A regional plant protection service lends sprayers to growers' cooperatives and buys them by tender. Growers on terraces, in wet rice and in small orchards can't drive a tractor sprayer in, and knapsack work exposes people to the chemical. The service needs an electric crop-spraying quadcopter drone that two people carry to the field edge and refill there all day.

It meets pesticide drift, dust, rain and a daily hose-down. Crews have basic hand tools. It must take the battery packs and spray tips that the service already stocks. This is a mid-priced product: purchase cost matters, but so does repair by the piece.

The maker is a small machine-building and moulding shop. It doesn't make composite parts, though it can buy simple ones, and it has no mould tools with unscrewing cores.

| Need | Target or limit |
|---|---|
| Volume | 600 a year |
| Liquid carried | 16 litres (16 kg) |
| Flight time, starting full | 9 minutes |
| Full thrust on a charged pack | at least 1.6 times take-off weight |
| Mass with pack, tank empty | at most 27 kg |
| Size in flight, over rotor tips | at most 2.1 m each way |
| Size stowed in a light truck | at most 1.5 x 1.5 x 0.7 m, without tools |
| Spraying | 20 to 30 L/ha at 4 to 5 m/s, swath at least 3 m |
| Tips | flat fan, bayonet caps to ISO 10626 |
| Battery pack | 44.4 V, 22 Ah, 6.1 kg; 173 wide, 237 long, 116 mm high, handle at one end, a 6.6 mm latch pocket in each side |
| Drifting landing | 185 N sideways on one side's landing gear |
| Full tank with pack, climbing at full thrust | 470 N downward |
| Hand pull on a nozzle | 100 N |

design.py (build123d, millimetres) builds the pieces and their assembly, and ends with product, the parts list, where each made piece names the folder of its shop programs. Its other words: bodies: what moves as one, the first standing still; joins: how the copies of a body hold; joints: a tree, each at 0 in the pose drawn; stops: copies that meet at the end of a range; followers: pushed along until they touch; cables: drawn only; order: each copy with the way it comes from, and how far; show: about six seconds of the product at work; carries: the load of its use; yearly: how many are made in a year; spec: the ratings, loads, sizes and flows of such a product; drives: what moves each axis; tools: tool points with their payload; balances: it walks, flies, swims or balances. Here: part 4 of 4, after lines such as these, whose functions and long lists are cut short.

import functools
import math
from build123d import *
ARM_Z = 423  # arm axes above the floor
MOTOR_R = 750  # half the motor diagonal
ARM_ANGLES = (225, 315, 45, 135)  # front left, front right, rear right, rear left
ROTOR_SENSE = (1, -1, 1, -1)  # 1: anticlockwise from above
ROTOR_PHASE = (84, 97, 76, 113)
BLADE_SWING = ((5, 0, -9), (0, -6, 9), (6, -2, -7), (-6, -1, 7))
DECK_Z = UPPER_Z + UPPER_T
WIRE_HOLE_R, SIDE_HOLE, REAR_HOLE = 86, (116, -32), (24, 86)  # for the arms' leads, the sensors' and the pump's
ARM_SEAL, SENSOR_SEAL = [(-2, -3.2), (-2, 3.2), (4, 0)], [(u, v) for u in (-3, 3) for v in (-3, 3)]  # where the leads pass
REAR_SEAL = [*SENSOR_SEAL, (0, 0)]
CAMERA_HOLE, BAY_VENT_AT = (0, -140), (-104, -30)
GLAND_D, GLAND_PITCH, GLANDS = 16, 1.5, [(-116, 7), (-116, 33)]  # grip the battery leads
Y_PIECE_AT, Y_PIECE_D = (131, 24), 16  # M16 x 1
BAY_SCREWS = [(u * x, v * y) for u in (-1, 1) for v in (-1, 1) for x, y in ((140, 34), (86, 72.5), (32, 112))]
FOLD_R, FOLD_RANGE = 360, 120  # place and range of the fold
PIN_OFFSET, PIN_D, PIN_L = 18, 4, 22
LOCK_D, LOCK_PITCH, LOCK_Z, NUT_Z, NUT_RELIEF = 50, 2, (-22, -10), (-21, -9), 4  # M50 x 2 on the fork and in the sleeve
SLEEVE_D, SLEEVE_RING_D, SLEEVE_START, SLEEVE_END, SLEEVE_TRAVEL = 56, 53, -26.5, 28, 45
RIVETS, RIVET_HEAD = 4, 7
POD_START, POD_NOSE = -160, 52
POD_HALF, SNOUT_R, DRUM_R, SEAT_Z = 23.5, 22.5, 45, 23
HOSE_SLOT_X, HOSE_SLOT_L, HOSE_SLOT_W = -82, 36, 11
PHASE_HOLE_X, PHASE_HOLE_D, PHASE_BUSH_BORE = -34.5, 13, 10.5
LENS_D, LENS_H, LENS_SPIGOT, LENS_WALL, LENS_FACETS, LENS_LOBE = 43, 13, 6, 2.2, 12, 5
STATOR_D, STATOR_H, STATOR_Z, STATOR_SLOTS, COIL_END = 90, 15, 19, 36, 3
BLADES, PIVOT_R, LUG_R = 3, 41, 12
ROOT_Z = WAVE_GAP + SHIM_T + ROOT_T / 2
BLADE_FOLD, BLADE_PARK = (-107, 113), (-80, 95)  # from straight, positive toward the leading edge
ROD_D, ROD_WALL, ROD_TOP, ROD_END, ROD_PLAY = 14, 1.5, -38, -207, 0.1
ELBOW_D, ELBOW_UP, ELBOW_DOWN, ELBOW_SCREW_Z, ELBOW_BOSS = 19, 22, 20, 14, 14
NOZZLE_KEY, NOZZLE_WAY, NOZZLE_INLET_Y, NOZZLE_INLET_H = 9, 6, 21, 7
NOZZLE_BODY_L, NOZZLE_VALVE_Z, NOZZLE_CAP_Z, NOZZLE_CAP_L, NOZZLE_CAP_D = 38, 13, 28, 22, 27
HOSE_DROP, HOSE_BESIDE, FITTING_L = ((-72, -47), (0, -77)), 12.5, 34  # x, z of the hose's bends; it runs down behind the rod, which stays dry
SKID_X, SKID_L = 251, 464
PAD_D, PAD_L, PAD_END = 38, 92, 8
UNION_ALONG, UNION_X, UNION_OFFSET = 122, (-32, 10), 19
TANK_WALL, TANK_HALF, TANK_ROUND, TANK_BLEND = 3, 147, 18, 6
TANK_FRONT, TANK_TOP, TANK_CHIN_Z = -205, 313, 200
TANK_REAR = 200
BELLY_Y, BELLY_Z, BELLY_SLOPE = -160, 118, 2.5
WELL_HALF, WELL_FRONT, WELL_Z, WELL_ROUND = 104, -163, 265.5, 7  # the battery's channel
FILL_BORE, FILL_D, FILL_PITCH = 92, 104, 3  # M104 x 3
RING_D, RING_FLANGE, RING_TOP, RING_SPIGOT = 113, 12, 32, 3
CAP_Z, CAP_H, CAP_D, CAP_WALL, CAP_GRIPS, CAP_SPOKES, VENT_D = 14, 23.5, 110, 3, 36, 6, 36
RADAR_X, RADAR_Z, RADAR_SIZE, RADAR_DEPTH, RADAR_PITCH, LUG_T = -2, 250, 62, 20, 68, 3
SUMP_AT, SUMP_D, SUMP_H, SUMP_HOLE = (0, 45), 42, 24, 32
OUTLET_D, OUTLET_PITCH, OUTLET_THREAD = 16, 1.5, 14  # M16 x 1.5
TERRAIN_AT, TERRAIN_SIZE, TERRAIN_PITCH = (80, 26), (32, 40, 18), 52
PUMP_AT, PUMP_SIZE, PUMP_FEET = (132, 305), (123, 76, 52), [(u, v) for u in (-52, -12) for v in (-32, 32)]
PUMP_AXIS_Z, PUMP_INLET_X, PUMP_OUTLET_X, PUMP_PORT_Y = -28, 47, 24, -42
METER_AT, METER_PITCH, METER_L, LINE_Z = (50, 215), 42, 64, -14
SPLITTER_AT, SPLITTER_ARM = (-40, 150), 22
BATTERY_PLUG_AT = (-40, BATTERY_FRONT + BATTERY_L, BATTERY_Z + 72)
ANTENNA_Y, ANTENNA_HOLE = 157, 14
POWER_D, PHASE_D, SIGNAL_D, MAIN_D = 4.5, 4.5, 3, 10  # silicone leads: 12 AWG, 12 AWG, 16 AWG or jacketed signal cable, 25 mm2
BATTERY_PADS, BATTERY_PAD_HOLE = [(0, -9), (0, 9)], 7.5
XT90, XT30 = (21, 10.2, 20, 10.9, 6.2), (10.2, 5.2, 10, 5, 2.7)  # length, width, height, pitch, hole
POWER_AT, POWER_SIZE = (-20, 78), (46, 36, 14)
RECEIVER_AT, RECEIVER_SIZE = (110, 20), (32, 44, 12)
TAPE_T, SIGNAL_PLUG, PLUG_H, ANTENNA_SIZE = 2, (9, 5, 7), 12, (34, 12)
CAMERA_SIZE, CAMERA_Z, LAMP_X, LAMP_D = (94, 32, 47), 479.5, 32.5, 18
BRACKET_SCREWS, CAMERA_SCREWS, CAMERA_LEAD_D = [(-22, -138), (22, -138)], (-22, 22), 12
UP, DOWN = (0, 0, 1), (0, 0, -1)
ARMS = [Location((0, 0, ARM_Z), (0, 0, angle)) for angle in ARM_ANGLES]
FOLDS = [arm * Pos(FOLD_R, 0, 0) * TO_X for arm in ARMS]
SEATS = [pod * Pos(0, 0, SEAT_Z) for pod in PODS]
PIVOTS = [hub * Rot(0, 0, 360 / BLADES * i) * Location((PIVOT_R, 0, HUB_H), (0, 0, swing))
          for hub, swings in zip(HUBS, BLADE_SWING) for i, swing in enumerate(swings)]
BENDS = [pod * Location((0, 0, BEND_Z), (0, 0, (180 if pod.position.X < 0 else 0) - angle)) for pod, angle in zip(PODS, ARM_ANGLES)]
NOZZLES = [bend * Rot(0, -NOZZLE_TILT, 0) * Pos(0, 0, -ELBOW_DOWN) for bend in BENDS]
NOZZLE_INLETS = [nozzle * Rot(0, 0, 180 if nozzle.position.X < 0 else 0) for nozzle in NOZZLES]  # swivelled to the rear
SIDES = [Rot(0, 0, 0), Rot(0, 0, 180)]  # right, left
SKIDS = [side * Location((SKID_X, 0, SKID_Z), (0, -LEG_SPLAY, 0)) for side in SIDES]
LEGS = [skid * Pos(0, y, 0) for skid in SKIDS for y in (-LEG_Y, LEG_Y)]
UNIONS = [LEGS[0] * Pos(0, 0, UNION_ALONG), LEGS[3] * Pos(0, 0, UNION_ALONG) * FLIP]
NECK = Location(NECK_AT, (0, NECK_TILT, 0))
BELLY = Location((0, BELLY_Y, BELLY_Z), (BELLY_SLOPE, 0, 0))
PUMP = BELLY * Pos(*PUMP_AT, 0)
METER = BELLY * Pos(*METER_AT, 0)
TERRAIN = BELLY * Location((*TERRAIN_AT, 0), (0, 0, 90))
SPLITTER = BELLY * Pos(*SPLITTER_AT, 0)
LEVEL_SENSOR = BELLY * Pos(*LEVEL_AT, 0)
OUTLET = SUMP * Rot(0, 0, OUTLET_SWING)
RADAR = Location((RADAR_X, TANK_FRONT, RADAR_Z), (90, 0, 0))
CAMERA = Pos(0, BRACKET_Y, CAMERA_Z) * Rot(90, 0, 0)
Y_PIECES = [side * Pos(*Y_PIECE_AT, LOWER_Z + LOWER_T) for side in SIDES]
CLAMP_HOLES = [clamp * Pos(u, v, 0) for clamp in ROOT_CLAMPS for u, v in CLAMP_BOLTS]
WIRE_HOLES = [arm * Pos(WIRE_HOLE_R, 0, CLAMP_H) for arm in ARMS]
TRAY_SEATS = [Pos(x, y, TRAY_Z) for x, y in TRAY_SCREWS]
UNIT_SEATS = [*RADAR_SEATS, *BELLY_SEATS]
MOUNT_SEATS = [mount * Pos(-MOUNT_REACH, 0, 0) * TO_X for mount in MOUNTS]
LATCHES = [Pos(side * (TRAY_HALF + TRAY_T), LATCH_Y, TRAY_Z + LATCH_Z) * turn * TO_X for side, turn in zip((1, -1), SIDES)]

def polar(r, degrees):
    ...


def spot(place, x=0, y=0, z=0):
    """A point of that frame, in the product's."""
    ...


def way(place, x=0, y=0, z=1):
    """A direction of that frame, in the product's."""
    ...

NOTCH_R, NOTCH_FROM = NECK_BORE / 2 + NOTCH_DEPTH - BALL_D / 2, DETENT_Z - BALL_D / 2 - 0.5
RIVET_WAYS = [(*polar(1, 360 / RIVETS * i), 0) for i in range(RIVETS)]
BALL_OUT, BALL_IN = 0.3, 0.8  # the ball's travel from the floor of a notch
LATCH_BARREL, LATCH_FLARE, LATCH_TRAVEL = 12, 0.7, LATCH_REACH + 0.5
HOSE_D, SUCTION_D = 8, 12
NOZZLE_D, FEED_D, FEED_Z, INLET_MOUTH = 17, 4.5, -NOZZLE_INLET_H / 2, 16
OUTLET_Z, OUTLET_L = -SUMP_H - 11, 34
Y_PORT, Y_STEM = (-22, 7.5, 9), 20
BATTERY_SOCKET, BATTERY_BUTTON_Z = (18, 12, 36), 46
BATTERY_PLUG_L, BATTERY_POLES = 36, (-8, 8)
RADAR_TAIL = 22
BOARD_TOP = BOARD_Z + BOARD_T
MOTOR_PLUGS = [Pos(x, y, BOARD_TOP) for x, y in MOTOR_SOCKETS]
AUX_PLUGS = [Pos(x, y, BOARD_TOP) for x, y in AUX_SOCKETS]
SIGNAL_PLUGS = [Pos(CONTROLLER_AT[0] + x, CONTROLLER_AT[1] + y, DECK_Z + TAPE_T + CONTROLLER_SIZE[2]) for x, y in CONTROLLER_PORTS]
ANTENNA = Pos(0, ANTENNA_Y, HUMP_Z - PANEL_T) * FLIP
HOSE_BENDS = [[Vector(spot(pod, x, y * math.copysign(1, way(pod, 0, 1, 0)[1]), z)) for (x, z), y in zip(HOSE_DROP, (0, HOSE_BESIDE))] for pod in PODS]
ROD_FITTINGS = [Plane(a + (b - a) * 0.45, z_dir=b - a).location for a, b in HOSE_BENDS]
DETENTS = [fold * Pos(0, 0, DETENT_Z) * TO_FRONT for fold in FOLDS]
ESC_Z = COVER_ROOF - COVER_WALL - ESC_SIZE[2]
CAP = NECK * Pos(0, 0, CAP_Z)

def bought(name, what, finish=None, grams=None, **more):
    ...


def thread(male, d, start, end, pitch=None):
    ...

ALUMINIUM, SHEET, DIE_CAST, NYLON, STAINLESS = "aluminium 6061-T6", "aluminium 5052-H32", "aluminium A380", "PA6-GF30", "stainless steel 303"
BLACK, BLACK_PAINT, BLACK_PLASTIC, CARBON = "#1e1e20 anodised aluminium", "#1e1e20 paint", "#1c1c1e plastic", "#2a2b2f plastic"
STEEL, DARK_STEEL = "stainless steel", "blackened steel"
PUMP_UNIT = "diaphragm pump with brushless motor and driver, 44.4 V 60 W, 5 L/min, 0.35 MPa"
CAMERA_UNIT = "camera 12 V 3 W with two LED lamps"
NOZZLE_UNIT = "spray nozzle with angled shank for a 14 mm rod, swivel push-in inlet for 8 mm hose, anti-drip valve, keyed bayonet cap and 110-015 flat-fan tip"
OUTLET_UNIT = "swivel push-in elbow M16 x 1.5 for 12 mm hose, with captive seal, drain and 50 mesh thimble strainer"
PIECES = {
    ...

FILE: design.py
    **bought("Nozzle elbow", NOZZLE_UNIT, BLACK_PLASTIC, 11, material=NYLON, threads=[thread(False, 3, (0, -ELBOW_BOSS, ELBOW_SCREW_Z), (0, -ROD_D / 2, ELBOW_SCREW_Z))]),
    **bought("Nozzle body", NOZZLE_UNIT, BLACK_PLASTIC, 22, material="PA6"), **bought("Nozzle inlet", NOZZLE_UNIT, BLACK_PLASTIC, 5, material="PA6"),
    **bought("Nozzle cap", NOZZLE_UNIT, "#d9c922 plastic", 7, material="PA6"),
    **bought("Strainer", OUTLET_UNIT, "white plastic", 1, material="PP"),
    **bought("Outlet elbow", OUTLET_UNIT, "#55555a plastic", 18, material="PP", threads=[thread(True, OUTLET_D, (0, 0, -SUMP_H), (0, 0, OUTLET_THREAD - SUMP_H), OUTLET_PITCH)]),
    **bought("Pump case", PUMP_UNIT, BLACK_PLASTIC, 328), **bought("Pump rotor", PUMP_UNIT, STEEL, 60),
    **bought("Flow meter", "turbine flow meter 5 V, 0.3 to 6 L/min", BLACK_PLASTIC, 35), **bought("Splitter", "push-in tee for 8 mm hose", BLACK_PLASTIC, 12),
    **bought("Arm strap", "TPU-coated webbing strap 20 x 1.5, 280 long, with tight rubber eye for a 20 mm tube and snap hook for a 14 mm rod", "red rubber", 15, material="TPE"),
    **bought("Hose union", "push-in union for 8 mm hose with 20 mm tube clip", BLACK_PLASTIC, 12, material="PA6"),
    **bought("Y piece", "bulkhead push-in Y piece M16 x 1 for 8 mm hose", BLACK_PLASTIC, 20, threads=[thread(True, Y_PIECE_D, (0, 0, 0), (0, 0, 2.5 - Y_STEM), 1)]),
    **bought("Empty sensor", "capacitive level sensor 5 V", "white plastic", 10), **bought("Terrain radar", "terrain radar 24 GHz 12 V 2 W", BLACK_PLASTIC, 45),
    **bought("Front radar", "obstacle radar 77 GHz 12 V 3 W", BLACK_PLASTIC, 110),
    **bought("Battery", "lithium battery 12S 44.4 V 22 Ah, 25 C, with protection board, fuse and thermistor", "#b4502e plastic", 6100),
    **bought("Battery plug", "anti-spark plug with 10 mm contacts for 25 mm2 leads, 200 A, 350 A peak", BLACK_PLASTIC, 60),
    **bought("Motor fuse", "board-mounted fuse 100 A, 75 V DC, opens within 0.3 s at 550 A", "white plastic", 6),
    **bought("Motor socket", "XT90 socket, 45 A, 90 A peak", "yellow plastic", 8), **bought("Motor plug", "XT90 plug, 45 A, 90 A peak", "yellow plastic", 8),
    **bought("Auxiliary socket", "XT30 socket, 15 A", "yellow plastic", 1), **bought("Auxiliary plug", "XT30 plug, 15 A", "yellow plastic", 1),
    **bought("Controller pad", "self-adhesive damping foam pad 76 x 46 x 2", "black rubber", 2, material="foam"),
    **bought("Flight controller", "flight controller 5 V 3 W with gyroscopes, accelerometers and barometer", "#55555a paint", 90),
    **bought("Signal plug", "keyed signal plug, 6 pins", "white plastic", 0.5), **bought("Power module", "power module 44.4 V to 5 V 3 A and 12 V 3 A", "#55555a paint", 45),
    **bought("Receiver", "radio receiver and video link 2.4 GHz, 12 V 4 W", BLACK_PLASTIC, 40), **bought("Satellite antenna", "satellite antenna with compass, 5 V", BLACK_PLASTIC, 25),
    **bought("Camera", CAMERA_UNIT, BLACK_PLASTIC, 80, threads=[thread(False, 3, (x, 0, 0), (x, 0, 8)) for x in CAMERA_SCREWS]), **bought("Head lamp", CAMERA_UNIT, "white plastic", 3),
}
# ================================================================ what moves, what holds, and in which order
ARM_NUMBERS = range(1, len(ARMS) + 1)


def of_arm(k, name, each=1):
    """The copies of a piece that belong to arm k."""
    return [f"{name}-{(k - 1) * each + i + 1}" for i in range(each)]


def every(name, count, start=1):
    return [f"{name}-{i}" for i in range(start, start + count)]


def blade(k, i):
    sense = ROTOR_SENSE[k - 1]
    return f"Blade {'anticlockwise' if sense > 0 else 'clockwise'}-{ROTOR_SENSE[:k - 1].count(sense) * BLADES + i + 1}"


def swung(k, i, angle):
    """The joint value at which a blade stands that far from straight, toward its leading edge."""
    return angle * ROTOR_SENSE[k - 1] - BLADE_SWING[k - 1][i]


def parked(k):
    """Rotor and blades of arm k, gathered for folding."""
    sense = ROTOR_SENSE[k - 1]
    rotor = (ARM_ANGLES[k - 1] + 200 - ROTOR_PHASE[k - 1]) % 360
    return {f"rotor {k}": rotor, f"blade {k}.{2 if sense > 0 else 3}": swung(k, 1 if sense > 0 else 2, BLADE_PARK[0]),
            f"blade {k}.{3 if sense > 0 else 2}": swung(k, 2 if sense > 0 else 1, BLADE_PARK[1])}


ON_ARM = {"Outer tube": 1, "Fold stem": 1, "Stem rivet": RIVETS, "Detent case": 1, "Pod top": 1, "Pod bottom": 1, "Controller cover": 1, "Speed controller": 1, "Pod screw": 6, "Nose screw": 2,
          "Lamp lens": 1, "Lamp board": 1, "Motor base": 1, "Motor screw": 4, "Lead bush": 1, "Stator dowel": 1, "Stator": 1, "Bearing outer ring": 2, "Bearing spacer": 1, "Rod holder": 1, "Keel bolt": 2,
          "Keel nut": 2, "Rod fitting": 1, "Drop rod": 1, "Holder screw": 1, "Nozzle elbow": 1, "Elbow screw": 1, "Nozzle body": 1, "Nozzle inlet": 1, "Nozzle cap": 1}
ON_ROTOR = {"Motor shaft": 1, "Shaft spacer": 1, "Motor bell": 1, "Magnet ring": 1, "Bearing inner ring": 2, "Shaft washer": 2, "Shaft screw": 2, "Hub": 1, "Hub screw": 3, "Pivot bush": 3,
            "Wave washer": 3, "Friction washer": 6, "Hub plate": 1, "Pivot bolt": 3}
UNLOCKED = 360 * SLEEVE_TRAVEL / LOCK_PITCH  # the sleeve leaves its thread after 6 turns and slides on to the rivets
BODIES = {"frame": ["Lower plate-1"], "cap": ["Filler cap-1", "Cap gasket-1", "Cap vent-1"], "pump rotor": ["Pump rotor-1"]}
JOINTS = [{"name": "cap", "type": "screw", "on": "frame", "moves": "cap", "at": spot(CAP), "axis": way(CAP), "pitch": FILL_PITCH, "range": [0, 2520], "comes_out": True},
          {"name": "pump", "type": "hinge", "on": "frame", "moves": "pump rotor", "at": spot(PUMP, z=PUMP_AXIS_Z), "axis": way(PUMP, 1, 0, 0)}]
STOPS, JOINS, FOLLOWERS = [], [], []
for k, latch in enumerate(LATCHES, 1):
    BODIES[f"latch {k}"] = [f"Latch pin-{k}"]
    JOINTS.append({"name": f"latch {k}", "type": "slide", "on": "frame", "moves": f"latch {k}", "at": spot(latch), "axis": way(latch), "range": [0, LATCH_TRAVEL],
                   "holds_by": [f"Latch pin-{k}", f"Latch barrel-{k}"]})
    STOPS += [{"joint": f"latch {k}", "at": at, "between": [f"Latch pin-{k}", f"Latch barrel-{k}"]} for at in (0, LATCH_TRAVEL)]
    JOINS += [[f"Latch barrel-{k}", "Battery tray-1", "stake"], [f"Battery bumper-{k}", "Battery tray-1", "glue"]]
for k, fold, seat, detent in zip(ARM_NUMBERS, FOLDS, SEATS, DETENTS):
    BODIES[f"arm {k}"] = [copy for name, each in ON_ARM.items() for copy in of_arm(k, name, each)]
    BODIES[f"sleeve {k}"] = [f"Lock sleeve-{k}"]
    BODIES[f"detent {k}"] = [f"Detent ball-{k}"]
    BODIES[f"rotor {k}"] = [copy for name, each in ON_ROTOR.items() for copy in of_arm(k, name, each)]
    # The sleeve holds the arm open; folded, it lies against its stop, where its strap keeps it
    JOINTS += [{"name": f"fold {k}", "type": "hinge", "on": "frame", "moves": f"arm {k}", "at": spot(fold, PIN_OFFSET), "axis": UP, "range": [0, FOLD_RANGE],
                "after": {f"sleeve {k}": UNLOCKED, **parked(k)}, "holds_by": [f"Lock sleeve-{k}", f"Fold fork-{k}"]},
               {"name": f"sleeve {k}", "type": "screw", "on": f"arm {k}", "moves": f"sleeve {k}", "at": spot(fold), "axis": way(fold), "pitch": LOCK_PITCH, "range": [0, UNLOCKED],
                "comes_out": True, "holds_by": [f"Detent ball-{k}", f"Lock sleeve-{k}"]},
               {"name": f"detent {k}", "type": "slide", "on": f"arm {k}", "moves": f"detent {k}", "at": spot(detent, z=NOTCH_R), "axis": way(detent), "range": [-BALL_IN, BALL_OUT]},
               {"name": f"rotor {k}", "type": "hinge", "on": f"arm {k}", "moves": f"rotor {k}", "at": spot(seat, z=STATOR_Z), "axis": UP}]
    STOPS += [{"joint": f"fold {k}", "at": at, "between": [f"Fold stem-{k}", f"Fold fork-{k}"]} for at in (0, FOLD_RANGE)]
    FOLLOWERS.append({"joint": f"detent {k}", "between": [f"Detent ball-{k}", f"Lock sleeve-{k}"], "toward": 1})
    for i, bush in enumerate(of_arm(k, "Blade bush", BLADES)):
        BODIES[f"blade {k}.{i + 1}"] = [blade(k, i), bush]
        JOINS.append([blade(k, i), bush, "overmould"])
        JOINTS.append({"name": f"blade {k}.{i + 1}", "type": "hinge", "on": f"rotor {k}", "moves": f"blade {k}.{i + 1}", "at": spot(PIVOTS[(k - 1) * BLADES + i], z=ROOT_Z),
                       "axis": UP, "range": sorted(swung(k, i, angle) for angle in BLADE_FOLD), "holds_by": [of_arm(k, "Friction washer", 2 * BLADES)[2 * i], blade(k, i)]})
    # Epoxy holds the tubes, thermal adhesive the speed controller, silicone lens and lamp, and retaining compound the stator.
    JOINS += [[f"{a}-{k}", f"{b}-{k}", how] for a, b, how in (
        ("Inner tube", "Fold fork", "glue"), ("Outer tube", "Fold stem", "glue"), ("Fold pin", "Fold fork", "press"),
        ("Speed controller", "Controller cover", "glue"), ("Lamp lens", "Pod top", "glue"), ("Lamp board", "Lamp lens", "glue"),
        ("Lead bush", "Motor base", "press"), ("Stator dowel", "Motor base", "press"), ("Stator", "Motor base", "glue"),
        ("Motor shaft", "Motor bell", "press"), ("Magnet ring", "Motor bell", "press"), ("Detent case", "Fold stem", "press"),
        ("Root key", "Root clamp", "press"), ("Inner tube", "Root clamp", "clamp"), ("Motor socket", "Motor plug", "press"),
        ("Arm strap", "Leg", "press"))]
    JOINS += [[f"Nozzle body-{k}", f"Nozzle {part}-{k}", "press"] for part in ("elbow", "inlet", "cap")]
    JOINS += [[ring, f"Motor base-{k}", "press"] for ring in of_arm(k, "Bearing outer ring", 2)]
    JOINS += [[f"Motor socket-{k}", "Distribution board-1", "solder"], [f"Motor fuse-{k}", "Distribution board-1", "solder"], [f"Foot pad-{k}", f"Skid-{(k + 1) // 2}", "press"]]
DECK_GROMMETS = ["Upper grommet-1", "Rear grommet-1", *every("Arm grommet", len(ARMS)), "Antenna grommet-1", "Bay vent-1"]
PLATE_GROMMETS = ["Lower grommet-1", *every("Lead grommet", len(GLANDS))]
TANK_INSERTS, MOUNT_INSERTS = every("Tank insert", len(UNIT_SEATS)), every("Mount insert", len(MOUNT_SEATS) + len(TRAY_SEATS))
JOINS += [*([nut, "Lower plate-1", "press"] for nut in every("Clamp nut", len(CLAMP_HOLES))), *([nut, "Upper plate-1", "press"] for nut in every("Bracket nut", 2)),
          *([insert, "Tank-1", "press"] for insert in [*TANK_INSERTS, *MOUNT_INSERTS]), *([insert, "Canopy-1", "press"] for insert in every("Canopy insert", 6)),
          *([plug, "Flight controller-1", "press"] for plug in every("Signal plug", len(SIGNAL_PLUGS))),
          *([f"Auxiliary socket-{i}", other, how] for i in (1, 2) for other, how in (("Distribution board-1", "solder"), (f"Auxiliary plug-{i}", "press"))),
          *([standoff, "Upper plate-1", "press"] for standoff in every("Bay stand-off", len(BAY_SCREWS))), ["Bay gasket-1", "Upper plate-1", "glue"],
          ["Filler ring-1", "Tank-1", "weld"], ["Sump-1", "Tank-1", "weld"],
          ["Hose union-1", "Leg-1", "clamp"], ["Hose union-2", "Leg-4", "clamp"], ["Battery plug-1", "Battery-1", "press"],
          ["Controller pad-1", "Upper plate-1", "glue"], ["Flight controller-1", "Controller pad-1", "glue"], ["Power module-1", "Upper plate-1", "glue"],
          ["Receiver-1", "Upper plate-1", "glue"], ["Satellite antenna-1", "Roof panel-1", "glue"], ["Cap gasket-1", "Filler cap-1", "press"],
          *([grommet, "Lower plate-1", "snap"] for grommet in PLATE_GROMMETS), *([grommet, "Upper plate-1", "snap"] for grommet in [*DECK_GROMMETS, "Lead grommet-3"]),
          ["Cap vent-1", "Filler cap-1", "snap"]]


def put(what, start=None, travel=40, **more):
    return {"put": [what] if isinstance(what, str) else list(what), **({"from": list(start), "travel": travel} if start else {}), **more}


def against(direction):
    return tuple(-v for v in direction)


def arm_steps(k):
    """One arm, from the motor outward; the blades and the drop rod go on last of all."""
    out = way(ARMS[k - 1], 1, 0, 0)
    one = lambda name: f"{name}-{k}"
    inner, outer, washers, screws = (of_arm(k, name, 2) for name in ("Bearing inner ring", "Bearing outer ring", "Shaft washer", "Shaft screw"))
    rivets = lambda name: [put(copy, way(FOLDS[k - 1], *outward), 15) for copy, outward in zip(of_arm(k, name, RIVETS), RIVET_WAYS)]
    return [{"group": f"bell {k}", "steps": [put(one("Motor bell")), put(one("Motor shaft"), DOWN, 30), put(one("Magnet ring"), DOWN, 50)]},
            {"group": f"motor {k}", "steps": [put(one("Motor base")), put([outer[1], inner[1]], DOWN, 50), put([one("Bearing spacer"), one("Shaft spacer")], DOWN), put([outer[0], inner[0]], DOWN, 20),
                                              put(one("Stator dowel"), UP), put(one("Stator"), UP), put(f"@bell {k}", UP, 50), put(washers[0], DOWN, 10), put(screws[0], DOWN, 20)]},
            {"group": f"pod {k}", "steps": [put(one("Pod top")), put(f"@motor {k}", UP, 20), put(of_arm(k, "Motor screw", 4), DOWN), put(one("Lead bush"), DOWN)]},
            {"group": f"lamp {k}", "steps": [put(one("Lamp lens")), put(one("Lamp board"), against(out), 15)]},
            {"group": f"controller {k}", "steps": [put(one("Controller cover")), put(one("Speed controller"), DOWN, 25)]},
            {"group": f"arm {k}", "steps": [put(one("Fold fork")), put(one("Sleeve seal"), in_place="opened"), put(one("Inner tube"), against(out), 50), *rivets("Fork rivet"),
                                            put(one("Fold stem"), out, 20), put(one("Fold pin"), UP, 45), put([one("Detent case"), one("Detent ball")], DOWN, 15),
                                            put(one("Lock sleeve"), out, 120, aside={one("Detent ball"): [0, 0, BALL_IN]}), put(one("Outer tube"), out, 70), *rivets("Stem rivet"),
                                            put(f"@pod {k}", UP), put(f"@lamp {k}", out, 20), put(one("Pod bottom"), DOWN), put(f"@controller {k}", UP, 30),
                                            put(of_arm(k, "Pod screw", 6), UP, 60), put(of_arm(k, "Nose screw", 2), DOWN)]},
            put(f"@arm {k}", out, 60), put(one("Tube screw"), UP, 15)]


def rotor_steps(k):
    shims = of_arm(k, "Friction washer", 2 * BLADES)
    return [put(f"Hub-{k}", UP, 20), put(of_arm(k, "Hub screw", BLADES), UP, 20), put(f"Shaft washer-{2 * k}", UP, 10), put(f"Shaft screw-{2 * k}", UP, 20),
            put(of_arm(k, "Pivot bush", BLADES), UP, 15), put(of_arm(k, "Wave washer", BLADES), UP, 15), put(shims[::2], UP, 15),
            *(step for i, bush in enumerate(of_arm(k, "Blade bush", BLADES))
              for step in ({"group": f"blade {k}.{i + 1}", "steps": [put(bush), put(blade(k, i), UP, 15)]}, put(f"@blade {k}.{i + 1}", UP, 30))),
            put(shims[1::2], UP, 15), put(f"Hub plate-{k}", UP, 15), put(of_arm(k, "Pivot bolt", BLADES), UP, 30)]


def nozzle_steps(k):
    across = way(ARMS[k - 1], 0, ROTOR_SENSE[k - 1], 0)
    return [put(f"Rod holder-{k}", DOWN, 20), put(of_arm(k, "Keel bolt", 2), against(across), 45), put(of_arm(k, "Keel nut", 2), across, 15),
            put(f"Drop rod-{k}", DOWN, 25), put(f"Holder screw-{k}", way(ARMS[k - 1], 1, 0, 0), 25),
            put([f"Nozzle {part}-{k}" for part in ("elbow", "body", "inlet", "cap")], DOWN, 25), put(f"Elbow screw-{k}", way(BENDS[k - 1], 0, -1, 0), 25),
            put(f"Rod fitting-{k}", DOWN, 20)]


def leg_steps(k):
    leg = LEGS[k - 1]
    outward = way(leg, 0, (-1) ** k, 0)
    return [put(f"Leg-{k}", way(leg, z=-1), 50), put(f"Leg bolt-{k}", outward, 45), put(f"Leg nut-{k}", against(outward), 15),
            put(f"Tank mount-{k}", way(leg, z=-1), 230), put(f"Arm strap-{k}", way(leg, z=-1), 190)]


def skid_steps(k):
    skid, bolts, nuts = SKIDS[k - 1], of_arm(k, "Tee bolt", 4), of_arm(k, "Tee nut", 4)
    return [put(of_arm(k, "Skid tee", 2), way(skid, z=-1)), put(f"Skid-{k}", way(skid, 0, 1, 0), SKID_L), put(bolts, way(skid, 1, 0, 0), 45), put(nuts, way(skid, -1, 0, 0), 15),
            put(f"Foot pad-{2 * k - 1}", way(skid, 0, -1, 0), PAD_L), put(f"Foot pad-{2 * k}", way(skid, 0, 1, 0), PAD_L)]


def tank_screw_steps(numbers, start, travel):
    """Each screw takes its washer along."""
    return [step for i in numbers for step in ({"group": f"tank screw {i}", "steps": [put(f"Tank screw-{i}"), put(f"Tank washer-{i}", against(start), 12)]},
                                               put(f"@tank screw {i}", start, travel))]


FRONT, REAR, UNDER = (0, -1, 0), (0, 1, 0), way(BELLY, z=-1)
TRAY_STEPS = [put("Battery tray-1"), *(put([f"Latch barrel-{k}", f"Latch pin-{k}"], way(latch), 15) for k, latch in enumerate(LATCHES, 1)), put(every("Battery bumper", 2), REAR, 10)]
TANK_STEPS = [put("Tank-1"), put("Filler ring-1", way(NECK), 15), put("Sump-1", UNDER, 15), put(["Outlet elbow-1", "Strainer-1"], UNDER, 45),
              put(MOUNT_INSERTS[4:], UP, 20), put(TANK_INSERTS[:4], FRONT, 20), put(TANK_INSERTS[4:], UNDER, 20),
              *(put(of_arm(k, "Mount insert", 2), way(side, 1, 0, 0), 20) for k, side in enumerate(SIDES, 1)), put("Front radar-1", FRONT, 20), *tank_screw_steps(range(1, 5), FRONT, 30),
              put(["Pump case-1", "Pump rotor-1"], UNDER, 20), put(["Flow meter-1", "Splitter-1", "Terrain radar-1", "Empty sensor-1"], UNDER, 20),
              *tank_screw_steps(range(5, len(UNIT_SEATS) + 1), UNDER, 70), {"group": "tray", "steps": TRAY_STEPS}, put("@tray", UP, 60), put(every("Battery runner", 2), UP, 110),
              put(every("Tray screw", 4), UP, 20)]
ORDER = [put("Lower plate-1"), put(PLATE_GROMMETS, UP, 10), put(every("Clamp nut", len(CLAMP_HOLES)), DOWN, 10), put(every("Leg socket", 4), DOWN, 20), put(every("Socket screw", 16), UP, 20),
         put(every("Y piece", 2), UP, 30), put(every("Y piece nut", 2), DOWN, 30),
         *(step for k in ARM_NUMBERS for step in ({"group": f"clamp {k}", "steps": [put(f"Root clamp-{k}"), put(f"Root key-{k}", DOWN, 10)]}, put(f"@clamp {k}", UP, 20))),
         {"group": "board", "steps": [put("Distribution board-1"), put([*every("Motor socket", 4), *every("Auxiliary socket", 2), *every("Motor fuse", 4)], UP, 10)]},
         {"group": "camera", "steps": [put("Camera bracket-1"), put(["Camera-1", "Head lamp-1", "Head lamp-2"], FRONT, 10), put(every("Camera screw", 2), REAR, 15)]},
         {"group": "deck", "steps": [put("Upper plate-1"), put(every("Bracket nut", 2), DOWN, 10), put(DECK_GROMMETS, UP, 10), put(every("Lead gland", 2), DOWN, 15),
                                     put(every("Gland nut", 2), UP, 15), put(every("Board spacer", 4), UP, 15), put(every("Spacer nut", 4), DOWN, 10),
                                     put(every("Bay stand-off", len(BAY_SCREWS)), DOWN, 10), put("Bay gasket-1", UP, 20)]},
         put("@deck", UP, 20), put(every("Clamp bolt", len(CLAMP_HOLES)), UP, 65), *(step for k in ARM_NUMBERS for step in arm_steps(k)),
         put("@board", UP, 20), put(every("Board screw", 4), UP, 15), put("@camera", UP, 20), put(every("Bracket screw", 2), UP, 15), put("Lead grommet-3", UP, 10),
         put(["Controller pad-1", "Power module-1", "Receiver-1"], UP, 20), put("Flight controller-1", UP, 20),
         put([*every("Motor plug", 4), *every("Auxiliary plug", 2), *every("Signal plug", len(SIGNAL_PLUGS))], UP, 15), put("Bay cover-1", UP, 70), put(every("Bay screw", len(BAY_SCREWS)), UP, 15),
         {"group": "canopy", "steps": [put("Canopy-1"), put(every("Canopy insert", 4), DOWN, 10), put(every("Canopy insert", 2, 5), UP, 10)]},
         put("@canopy", UP, 130), put(every("Canopy screw", 4), DOWN, 15),
         {"group": "roof", "steps": [put("Roof panel-1"), put("Satellite antenna-1", DOWN, 60)]}, put("@roof", UP, 30), put(every("Panel screw", 2), UP, 15),
         *(step for k in ARM_NUMBERS for step in leg_steps(k)), {"group": "tank", "steps": TANK_STEPS}, put("@tank", DOWN, 380),
         *(put(of_arm(k, name, 2), way(side, 1, 0, 0), 70) for k, side in enumerate(SIDES, 1) for name in ("Mount washer", "Mount bolt")),
         put("Hose union-1", way(LEGS[0], z=-1), 130), put("Hose union-2", way(LEGS[3], z=-1), 130), *(step for k in (1, 2) for step in skid_steps(k)),
         *(step for k in ARM_NUMBERS for step in nozzle_steps(k)), *(step for k in ARM_NUMBERS for step in rotor_steps(k)),
         {"group": "cap", "steps": [put("Filler cap-1"), put("Cap vent-1", way(NECK, z=-1), 30), put("Cap gasket-1", way(NECK, z=-1), 25)]}, put("@cap", way(NECK), 22),
         put("Battery-1", REAR, 360, aside={f"Latch pin-{k}": list(way(latch, z=LATCH_TRAVEL)) for k, latch in enumerate(LATCHES, 1)}), put("Battery plug-1", REAR, 20)]


# ================================================================ leads and hoses
def lead(d, finish, corners, bodies=None, bundle=()):
    """A cable through corners, bent round each at a little over three diameters, or as the hose is where it lies in a bundle. bodies gives the body of a point."""
    corners, through = [Vector(c) for c in corners], []
    stations = [(corners[0], (corners[1] - corners[0]).normalized())]
    for before, corner, after in zip(corners, corners[1:], corners[2:]):
        a, b = (corner - before).normalized(), (after - corner).normalized()
        half = math.radians(a.get_angle(b)) / 2
        if half < 0.005:
            stations.append((corner, a))
            continue
        radius = 3.3 * (HOSE_D if tuple(corner) in bundle else d)
        reach = radius * math.tan(half)
        stations += [(corner - a * reach, a), (corner + (b - a).normalized() * radius * (1 / math.cos(half) - 1), (a + b).normalized()), (corner + b * reach, b)]
    stations.append((corners[-1], (corners[-1] - corners[-2]).normalized()))
    for point, direction in stations:
        through.append([bodies(point) if bodies else "frame", [round(v, 2) for v in point], [round(v, 3) for v in direction]])
    return {"d": d, "finish": finish, "through": through}


RED, DARK, CLEAR_HOSE = "red rubber", "black rubber", "#dcdcd8 plastic"


def above(place, z, x=0):
    return spot(place, x)[:2] + (z,)


# Plus, minus, throttle and hose lie as one bundle: their places in it (sideways, up), and its way (along the arm, sideways, up).
# It is laid in two coils of opposite hand, one in each tube, which pay out what a folding arm draws and take it back; a braided sleeve carries it over the fold, on the side away from the pin.
IN_BUNDLE, HOSE_IN_BUNDLE, BRAID_D = [(-1, 4), (4.6, -1), (4.2, 3.8)], (-3, -2.5), 17
COIL_R, COIL_STEP, COIL_CORNERS, COIL_STARTS, FOLD_ASIDE = 13, 22, 7, (148, 468), -2.5  # a corner at each quarter turn
INNER_COIL, OUTER_COIL = ([(start + i * COIL_STEP, *polar(COIL_R, 180 + hand * 90 * i)) for i in range(COIL_CORNERS)] for start, hand in zip(COIL_STARTS, (1, -1)))
BUNDLE_WAY = [(124, 0, 0), *INNER_COIL, *((r, FOLD_ASIDE, 0) for r in (302, FOLD_R - 20, FOLD_R + 20, 444)), *OUTER_COIL, (624, 3, 0)]
LOOP_Z = 504.5  # of the leads under the bay's cover


def arm_leads(k):
    arm, plug, signal, grommet, bend, inlet = ARMS[k - 1], MOTOR_PLUGS[k - 1], SIGNAL_PLUGS[(6, 11, 5, 0)[k - 1]], WIRE_HOLES[k - 1], BENDS[k - 1], NOZZLE_INLETS[k - 1]
    body = lambda point: f"arm {k}" if math.hypot(point.X, point.Y) > FOLD_R else "frame"
    on_arm = lambda point: f"arm {k}"
    at = lambda r, z, y=0: spot(arm, r, y, z)
    bundled = lambda y, z: [at(r, z + up, y + side) for r, side, up in BUNDLE_WAY]
    esc, leads, (out_x, out_y, _) = SEAT_Z + ESC_Z, [], way(arm, 1, 0, 0)
    # From their plugs down through the deck, along the tubes and up into the speed controller
    pins = [side * math.copysign(XT90[3] / 2, out_y) for side in (1, -1)]
    starts = [*([spot(plug, pin, 0, XT90[2] + PLUG_H), above(plug, LOOP_Z, pin)] for pin in pins),
              [spot(signal, z=SIGNAL_PLUG[2]), above(signal, 490), *([(math.copysign(64, out_x), -18, 473), (math.copysign(78, out_x), 36, 473)] if out_y > 0 else [])]]
    for d, finish, start, (u, v), (y, z), x in zip((POWER_D, POWER_D, SIGNAL_D), (*(RED if pin < 0 else DARK for pin in pins), DARK), starts, ARM_SEAL, IN_BUNDLE, (-88, -80, -94)):
        run, end_y = bundled(y, z), y + BUNDLE_WAY[-1][1]
        leads.append(lead(d, finish, [*start, spot(grommet, u, v)[:2] + (start[-1][2],), at(WIRE_HOLE_R + u, z, v), *run, at(MOTOR_R + x, z, end_y), at(MOTOR_R + x, esc, end_y)], body, run))
    for y, out in ((-2.3, 1.4), (0, -2.7), (2.3, 1.4)):  # phases, bundled; their bullet plugs are left out
        x0, x1, z = MOTOR_R - 70 - out, MOTOR_R + PHASE_HOLE_X + out, 5 - out
        leads.append(lead(PHASE_D, DARK, [at(x0, esc, y), at(x0, z, y), at(x1, z, y), at(x1, SEAT_Z + STATOR_Z - COIL_END, y)], on_arm))
    leads.append(lead(2, DARK, [at(MOTOR_R - 68, esc, 9), at(MOTOR_R - 68, 0, 9), at(MOTOR_R + POD_NOSE - 0.5 - LENS_SPIGOT, 0, 9)], on_arm))  # lamp
    leads.append(lead(BRAID_D, DARK, [at(FOLD_R + along, 0, FOLD_ASIDE) for along in (-45, -20, 20, 65)], body))
    # The hose: from the Y piece to the union under the pod, and on behind the rod to the nozzle
    mouth = spot(Y_PIECES[0 if out_x > 0 else 1], Y_PORT[0] + 8, math.copysign(Y_PORT[1], out_x * out_y), Y_PORT[2])
    turn = at((mouth[1] - HOSE_IN_BUNDLE[0] * out_x) / out_y, mouth[2] - ARM_Z, HOSE_IN_BUNDLE[0])
    fitting, (leaving, beside), (x, y, z) = ROD_FITTINGS[k - 1], HOSE_BENDS[k - 1], spot(bend)
    leads.append(lead(HOSE_D, CLEAR_HOSE, [mouth, turn, *bundled(*HOSE_IN_BUNDLE), at(MOTOR_R + HOSE_SLOT_X - 14, HOSE_IN_BUNDLE[1]), leaving, spot(fitting, z=8 - FITTING_L / 2)], body))
    leads.append(lead(HOSE_D, CLEAR_HOSE, [spot(fitting, z=FITTING_L / 2 - 8), beside, (x, y + HOSE_BESIDE, z + 90), (x, y + HOSE_BESIDE, z + 65),
                                           spot(inlet, 0, NOZZLE_INLET_Y, INLET_MOUTH + 12), spot(inlet, 0, NOZZLE_INLET_Y, INLET_MOUTH - 8)], on_arm))
    return leads


def to_controller(port_number, height, *corners):
    plug = SIGNAL_PLUGS[port_number]
    return [*corners, above(plug, height), spot(plug, z=SIGNAL_PLUG[2])]


def sealed(grommet, lane, *heights):
    """Points on the line of one lead's hole in a sealing grommet."""
    return [(grommet[0] + REAR_SEAL[lane][0], grommet[1] + REAR_SEAL[lane][1], z) for z in heights]


def up_the_side(lane, port_number):
    """From under the tank's right edge, through both plates."""
    y, height = -90 + 4 * lane, 490 + 3 * lane
    return to_controller(port_number, height, (TANK_HALF + 5, y, BELLY_Z + 6 - 4 * lane), (TANK_HALF + 5, y, TANK_TOP + 10), *sealed(SIDE_HOLE, lane, 365, height), (58, -24 - 4 * lane, height - 4))


def up_the_rear(lane, height, *start):
    """From the pump's end, or another start, and up the tank's right corner, clear of the battery's way out, to the deck's rear grommet."""
    step = 4 * (lane - 2)
    y, x, z = TANK_REAR + 9 + step, WELL_HALF + 6 + step, 391 + SIGNAL_D * lane
    *start, turn = start or [spot(PUMP, along, -step, PUMP_AXIS_Z) for along in (PUMP_END, PUMP_END - 18 - step)]
    return [*start, turn, (turn[0], y, turn[2]), (x, y, turn[2]), (x, y, z), (40 + step, 170, z), (28 + step, 145, 425 + step),
            *sealed(REAR_HOLE, lane, 425 + step, height)]


def aux_lead(plug, side, height):
    return [above(plug, height, side * XT30[3] / 2), spot(plug, side * XT30[3] / 2, 0, XT30[2] + PLUG_H)]


def main_lead(pad, gland, pole, run_z):
    """Low across the bay, down the left side and round to the pack, as a close pair far from the compass. Unplugged, it swings out of the pack's way."""
    arch, (x, y, z) = BOARD_TOP + 3.4 * MAIN_D, BATTERY_PLUG_AT
    turn_y = y + BATTERY_PLUG_L + 3.5 * MAIN_D
    return [(*pad, BOARD_TOP), (*pad, arch), (*gland, arch), (*gland, run_z), (gland[0], turn_y, run_z), (x, turn_y, z + pole), (x, y - BATTERY_SOCKET[1], z + pole)]


PUMP_END = -PUMP_SIZE[0] / 2
# Tank, strainer, pump, flow meter, tee, two unions, two Y pieces, four arms: 2.4 L/min at 3 bar. The hoses are drawn as cables
SPRAY_HOSES = [
    lead(SUCTION_D, CLEAR_HOSE, [spot(OUTLET, OUTLET_L - 8, 0, OUTLET_Z), spot(OUTLET, 50, 0, OUTLET_Z), spot(BELLY, 70, 94, -74), spot(BELLY, 112, 106, -71), spot(BELLY, 160, 135, -62),
                                 spot(BELLY, PUMP_AT[0] + PUMP_INLET_X, 200, PUMP_AXIS_Z), spot(PUMP, PUMP_INLET_X, PUMP_PORT_Y + 8, PUMP_AXIS_Z)]),
    lead(HOSE_D, CLEAR_HOSE, [spot(PUMP, PUMP_OUTLET_X, PUMP_PORT_Y + 8, PUMP_AXIS_Z), spot(BELLY, PUMP_AT[0] + PUMP_OUTLET_X, METER_AT[1], PUMP_AXIS_Z),
                              spot(METER, 55, 0, LINE_Z), spot(METER, METER_L / 2 - 8, 0, LINE_Z)]),
    lead(HOSE_D, CLEAR_HOSE, [spot(METER, 8 - METER_L / 2, 0, LINE_Z), spot(METER, SPLITTER_AT[0] - METER_AT[0], 0, LINE_Z), spot(SPLITTER, 0, SPLITTER_ARM - 8, LINE_Z)]),
    *(lead(HOSE_D, CLEAR_HOSE, [spot(SPLITTER, side * (SPLITTER_ARM - 8), 0, LINE_Z), spot(BELLY, side * 125, SPLITTER_AT[1], LINE_Z),
                                spot(union, UNION_X[0] - 45, UNION_OFFSET), spot(union, UNION_X[0] + 8, UNION_OFFSET)]) for side, union in zip((1, -1), UNIONS)),
    lead(HOSE_D, CLEAR_HOSE, [spot(UNIONS[0], UNION_X[1] - 8, UNION_OFFSET), spot(UNIONS[0], UNION_X[1] + 30, UNION_OFFSET), (264, 84, 118), (256, 84, 205), (178, 84, 296),
                              above(Y_PIECES[0], 345), spot(Y_PIECES[0], z=8 - Y_STEM)]),
    lead(HOSE_D, CLEAR_HOSE, [spot(UNIONS[1], UNION_X[1] - 8, UNION_OFFSET), spot(UNIONS[1], UNION_X[1] + 26, UNION_OFFSET), (-230, -100, 220), (-166, -84, 318),
                              above(Y_PIECES[1], 345), spot(Y_PIECES[1], z=8 - Y_STEM)])]
POWER_TOP = DECK_Z + POWER_SIZE[2]
BODY_LEADS = [
    *(lead(MAIN_D, finish, main_lead(*route)) for finish, *route in zip((RED, DARK), BATTERY_PADS, GLANDS, BATTERY_POLES, (TANK_TOP + 7, TANK_TOP + 18))),
    *(lead(SIGNAL_D, finish, [*up_the_rear(lane, z), *aux_lead(AUX_PLUGS[0], side, z)]) for lane, side, z, finish in ((2, -1, 492, RED), (3, 1, 496, DARK))),
    *(lead(SIGNAL_D, finish, [(POWER_AT[0] + side * 4, POWER_AT[1], POWER_TOP), (POWER_AT[0] + side * 4, POWER_AT[1], 492), *aux_lead(AUX_PLUGS[1], side, 492)])
      for side, finish in ((-1, RED), (1, DARK))),
    lead(SIGNAL_D, DARK, to_controller(1, 502, (POWER_AT[0] + 18, POWER_AT[1], POWER_TOP), (POWER_AT[0] + 18, POWER_AT[1], 502))),
    lead(SIGNAL_D, DARK, to_controller(4, 487, (*RECEIVER_AT, DECK_Z + RECEIVER_SIZE[2]), (*RECEIVER_AT, 480), (52, -24, 480))),
    lead(SIGNAL_D, DARK, to_controller(2, 498, spot(ANTENNA, z=ANTENNA_SIZE[1]), (0, ANTENNA_Y, 434), (0, REAR_HOLE[1] + 10, 434), *sealed(REAR_HOLE, 0, 434, 498))),
    lead(SIGNAL_D, DARK, to_controller(7, 499, spot(CAMERA), (*CAMERA_HOLE, CAMERA_Z), (*CAMERA_HOLE, 432), (0, -60, 432), (104, -6, 432), *sealed(SIDE_HOLE, 3, 432, 499), (58, -20, 499))),
    lead(SIGNAL_D, DARK, [spot(RADAR, 0, -RADAR_SIZE / 2 - RADAR_TAIL, RADAR_DEPTH / 2), (2, -212, 168), (40, -186, 138), (68, -166, 111), (124, -158, 111), (146, -132, 122), *up_the_side(0, 10)]),
    lead(SIGNAL_D, DARK, [spot(TERRAIN, TERRAIN_SIZE[0] / 2 - 1, 0, -8), spot(TERRAIN, 36, 0, -8), *up_the_side(1, 9)]),
    lead(SIGNAL_D, DARK, [spot(LEVEL_SENSOR, 14, 0, -6), spot(LEVEL_SENSOR, 25, 0, -6), spot(BELLY, -20, 88, -6), spot(BELLY, 110, 88, -6), *up_the_side(2, 8)]),
    lead(SIGNAL_D, DARK, to_controller(3, 502, *up_the_rear(1, 502))),
    lead(SIGNAL_D, DARK, to_controller(12, 494, *up_the_rear(4, 494, spot(METER, 0, 15.5, -18), spot(METER, 0, 40, -18), spot(PUMP, PUMP_END - 26, 20, PUMP_AXIS_Z)))),
    lead(1.5, DARK, [spot(NECK, RING_D / 2, 0, 6), spot(NECK, RING_D / 2 + 16, 0, 12), spot(NECK, RING_D / 2 + 16, 0, 50), spot(NECK, 30, 0, 52), spot(CAP, VENT_D / 2, 0, CAP_H + 2)])]  # tether; its swivel on the cap is left out

WORKING = {**{f"rotor {k}": ROTOR_SENSE[k - 1] * 2160 for k in ARM_NUMBERS}, "pump": 2160}
GATHERED = {joint: value + WORKING.get(joint, 0) for k in ARM_NUMBERS for joint, value in parked(k).items()}
product = {
    "name": "Crop-spraying quadcopter, 16 L",
    "yearly": 600,
    "pieces": PIECES,
    "bodies": BODIES,
    "joins": JOINS,
    "joints": JOINTS,
    "stops": STOPS,
    "followers": FOLLOWERS,
    "balances": True,
    "drives": [*({"joint": f"rotor {k}", "by": [f"Stator-{k}", f"Magnet ring-{k}"], "rated": 3.8, "peak": 6.4, "speed": 26700, "brake": False} for k in ARM_NUMBERS),
               {"joint": "pump", "by": ["Pump case-1", "Pump rotor-1"], "rated": 0.15, "peak": 0.3, "speed": 18000, "brake": False}],

    "tools": [{"on": "Tank-1", "at": [0, 0, TANK_CHIN_Z], "payload_kg": 16}],
    "carries": [{"on": ["Tank-1"], "newtons": 157}],
    # 44.4 V from the battery, 120 A in loaded hover and 305 A for seconds: two 25 mm2 leads from the 200 A plug through glands to the distribution board, which is laid out for the peak.
    #   Each motor, 30 A and 76 A peak: 100 A fuse, XT90 socket, two 12 AWG leads through the arm, 80 A speed controller, three 12 AWG phase leads. The controller also feeds the pod's lamp.
    #   Pump, 1.4 A, and power module, 0.6 A: a fuse and an XT30 socket each.
    # 5 V 3 A from the power module: flight controller, satellite antenna, flow meter, empty sensor. 12 V 3 A: camera and lamps, both radars, receiver.
    #   Each has one lead to a keyed port of the flight controller, as have the pump and the four throttles.
    # The motors have no brake or encoder; the speed controllers must brake them electrically when a rotor is lost. There is no stop button: disarming stops the drives, and pulling the battery plug isolates them.
    "cables": [*(cable for k in ARM_NUMBERS for cable in arm_leads(k)), *BODY_LEADS, *SPRAY_HOSES],
    "order": ORDER,
    "show": [{"move": WORKING, "seconds": 3, "steady": True},
             {"move": {**GATHERED, **{f"sleeve {k}": UNLOCKED for k in ARM_NUMBERS}}, "seconds": 1},
             {"move": {f"fold {k}": FOLD_RANGE for k in ARM_NUMBERS}, "seconds": 1.2},
             {"move": {f"fold {k}": 0 for k in ARM_NUMBERS}, "seconds": 1},
             {"move": {**{joint: WORKING.get(joint, 0) for joint in GATHERED}, **{f"sleeve {k}": 0 for k in ARM_NUMBERS}}, "seconds": 0.8}],
    "spec": {"grams": 20300, "volts": 44.4, "watts": 5100, "run_hours": 0.15,
             "flows": [{"of": "water", "bar": 0, "in": spot(NECK, z=RING_FLANGE), "out": spot(OUTLET, OUTLET_L - 2, 0, OUTLET_Z), "bore": 6},
                       {"of": "water", "bar": 3.5, "in": spot(NOZZLE_INLETS[0], 0, NOZZLE_INLET_Y, INLET_MOUTH - 2), "out": spot(NOZZLES[0], z=-NOZZLE_BODY_L), "bore": 4}],
             # Full thrust on a hub and on the full tank with its battery, a drifting landing on a skid, a hand on a nozzle, and the pump's pressure
             "loads": [{"on": "Hub-1", "newtons": 179, "way": UP}, {"on": "Tank-1", "newtons": 470, "way": DOWN},
                       {"on": "Skid-1", "newtons": 185, "way": [1, 0, 0]}, {"on": "Nozzle elbow-1", "newtons": 100, "way": [1, 0, 0]},
                       {"in": "Nozzle body-1", "bar": 3.5}]},
}
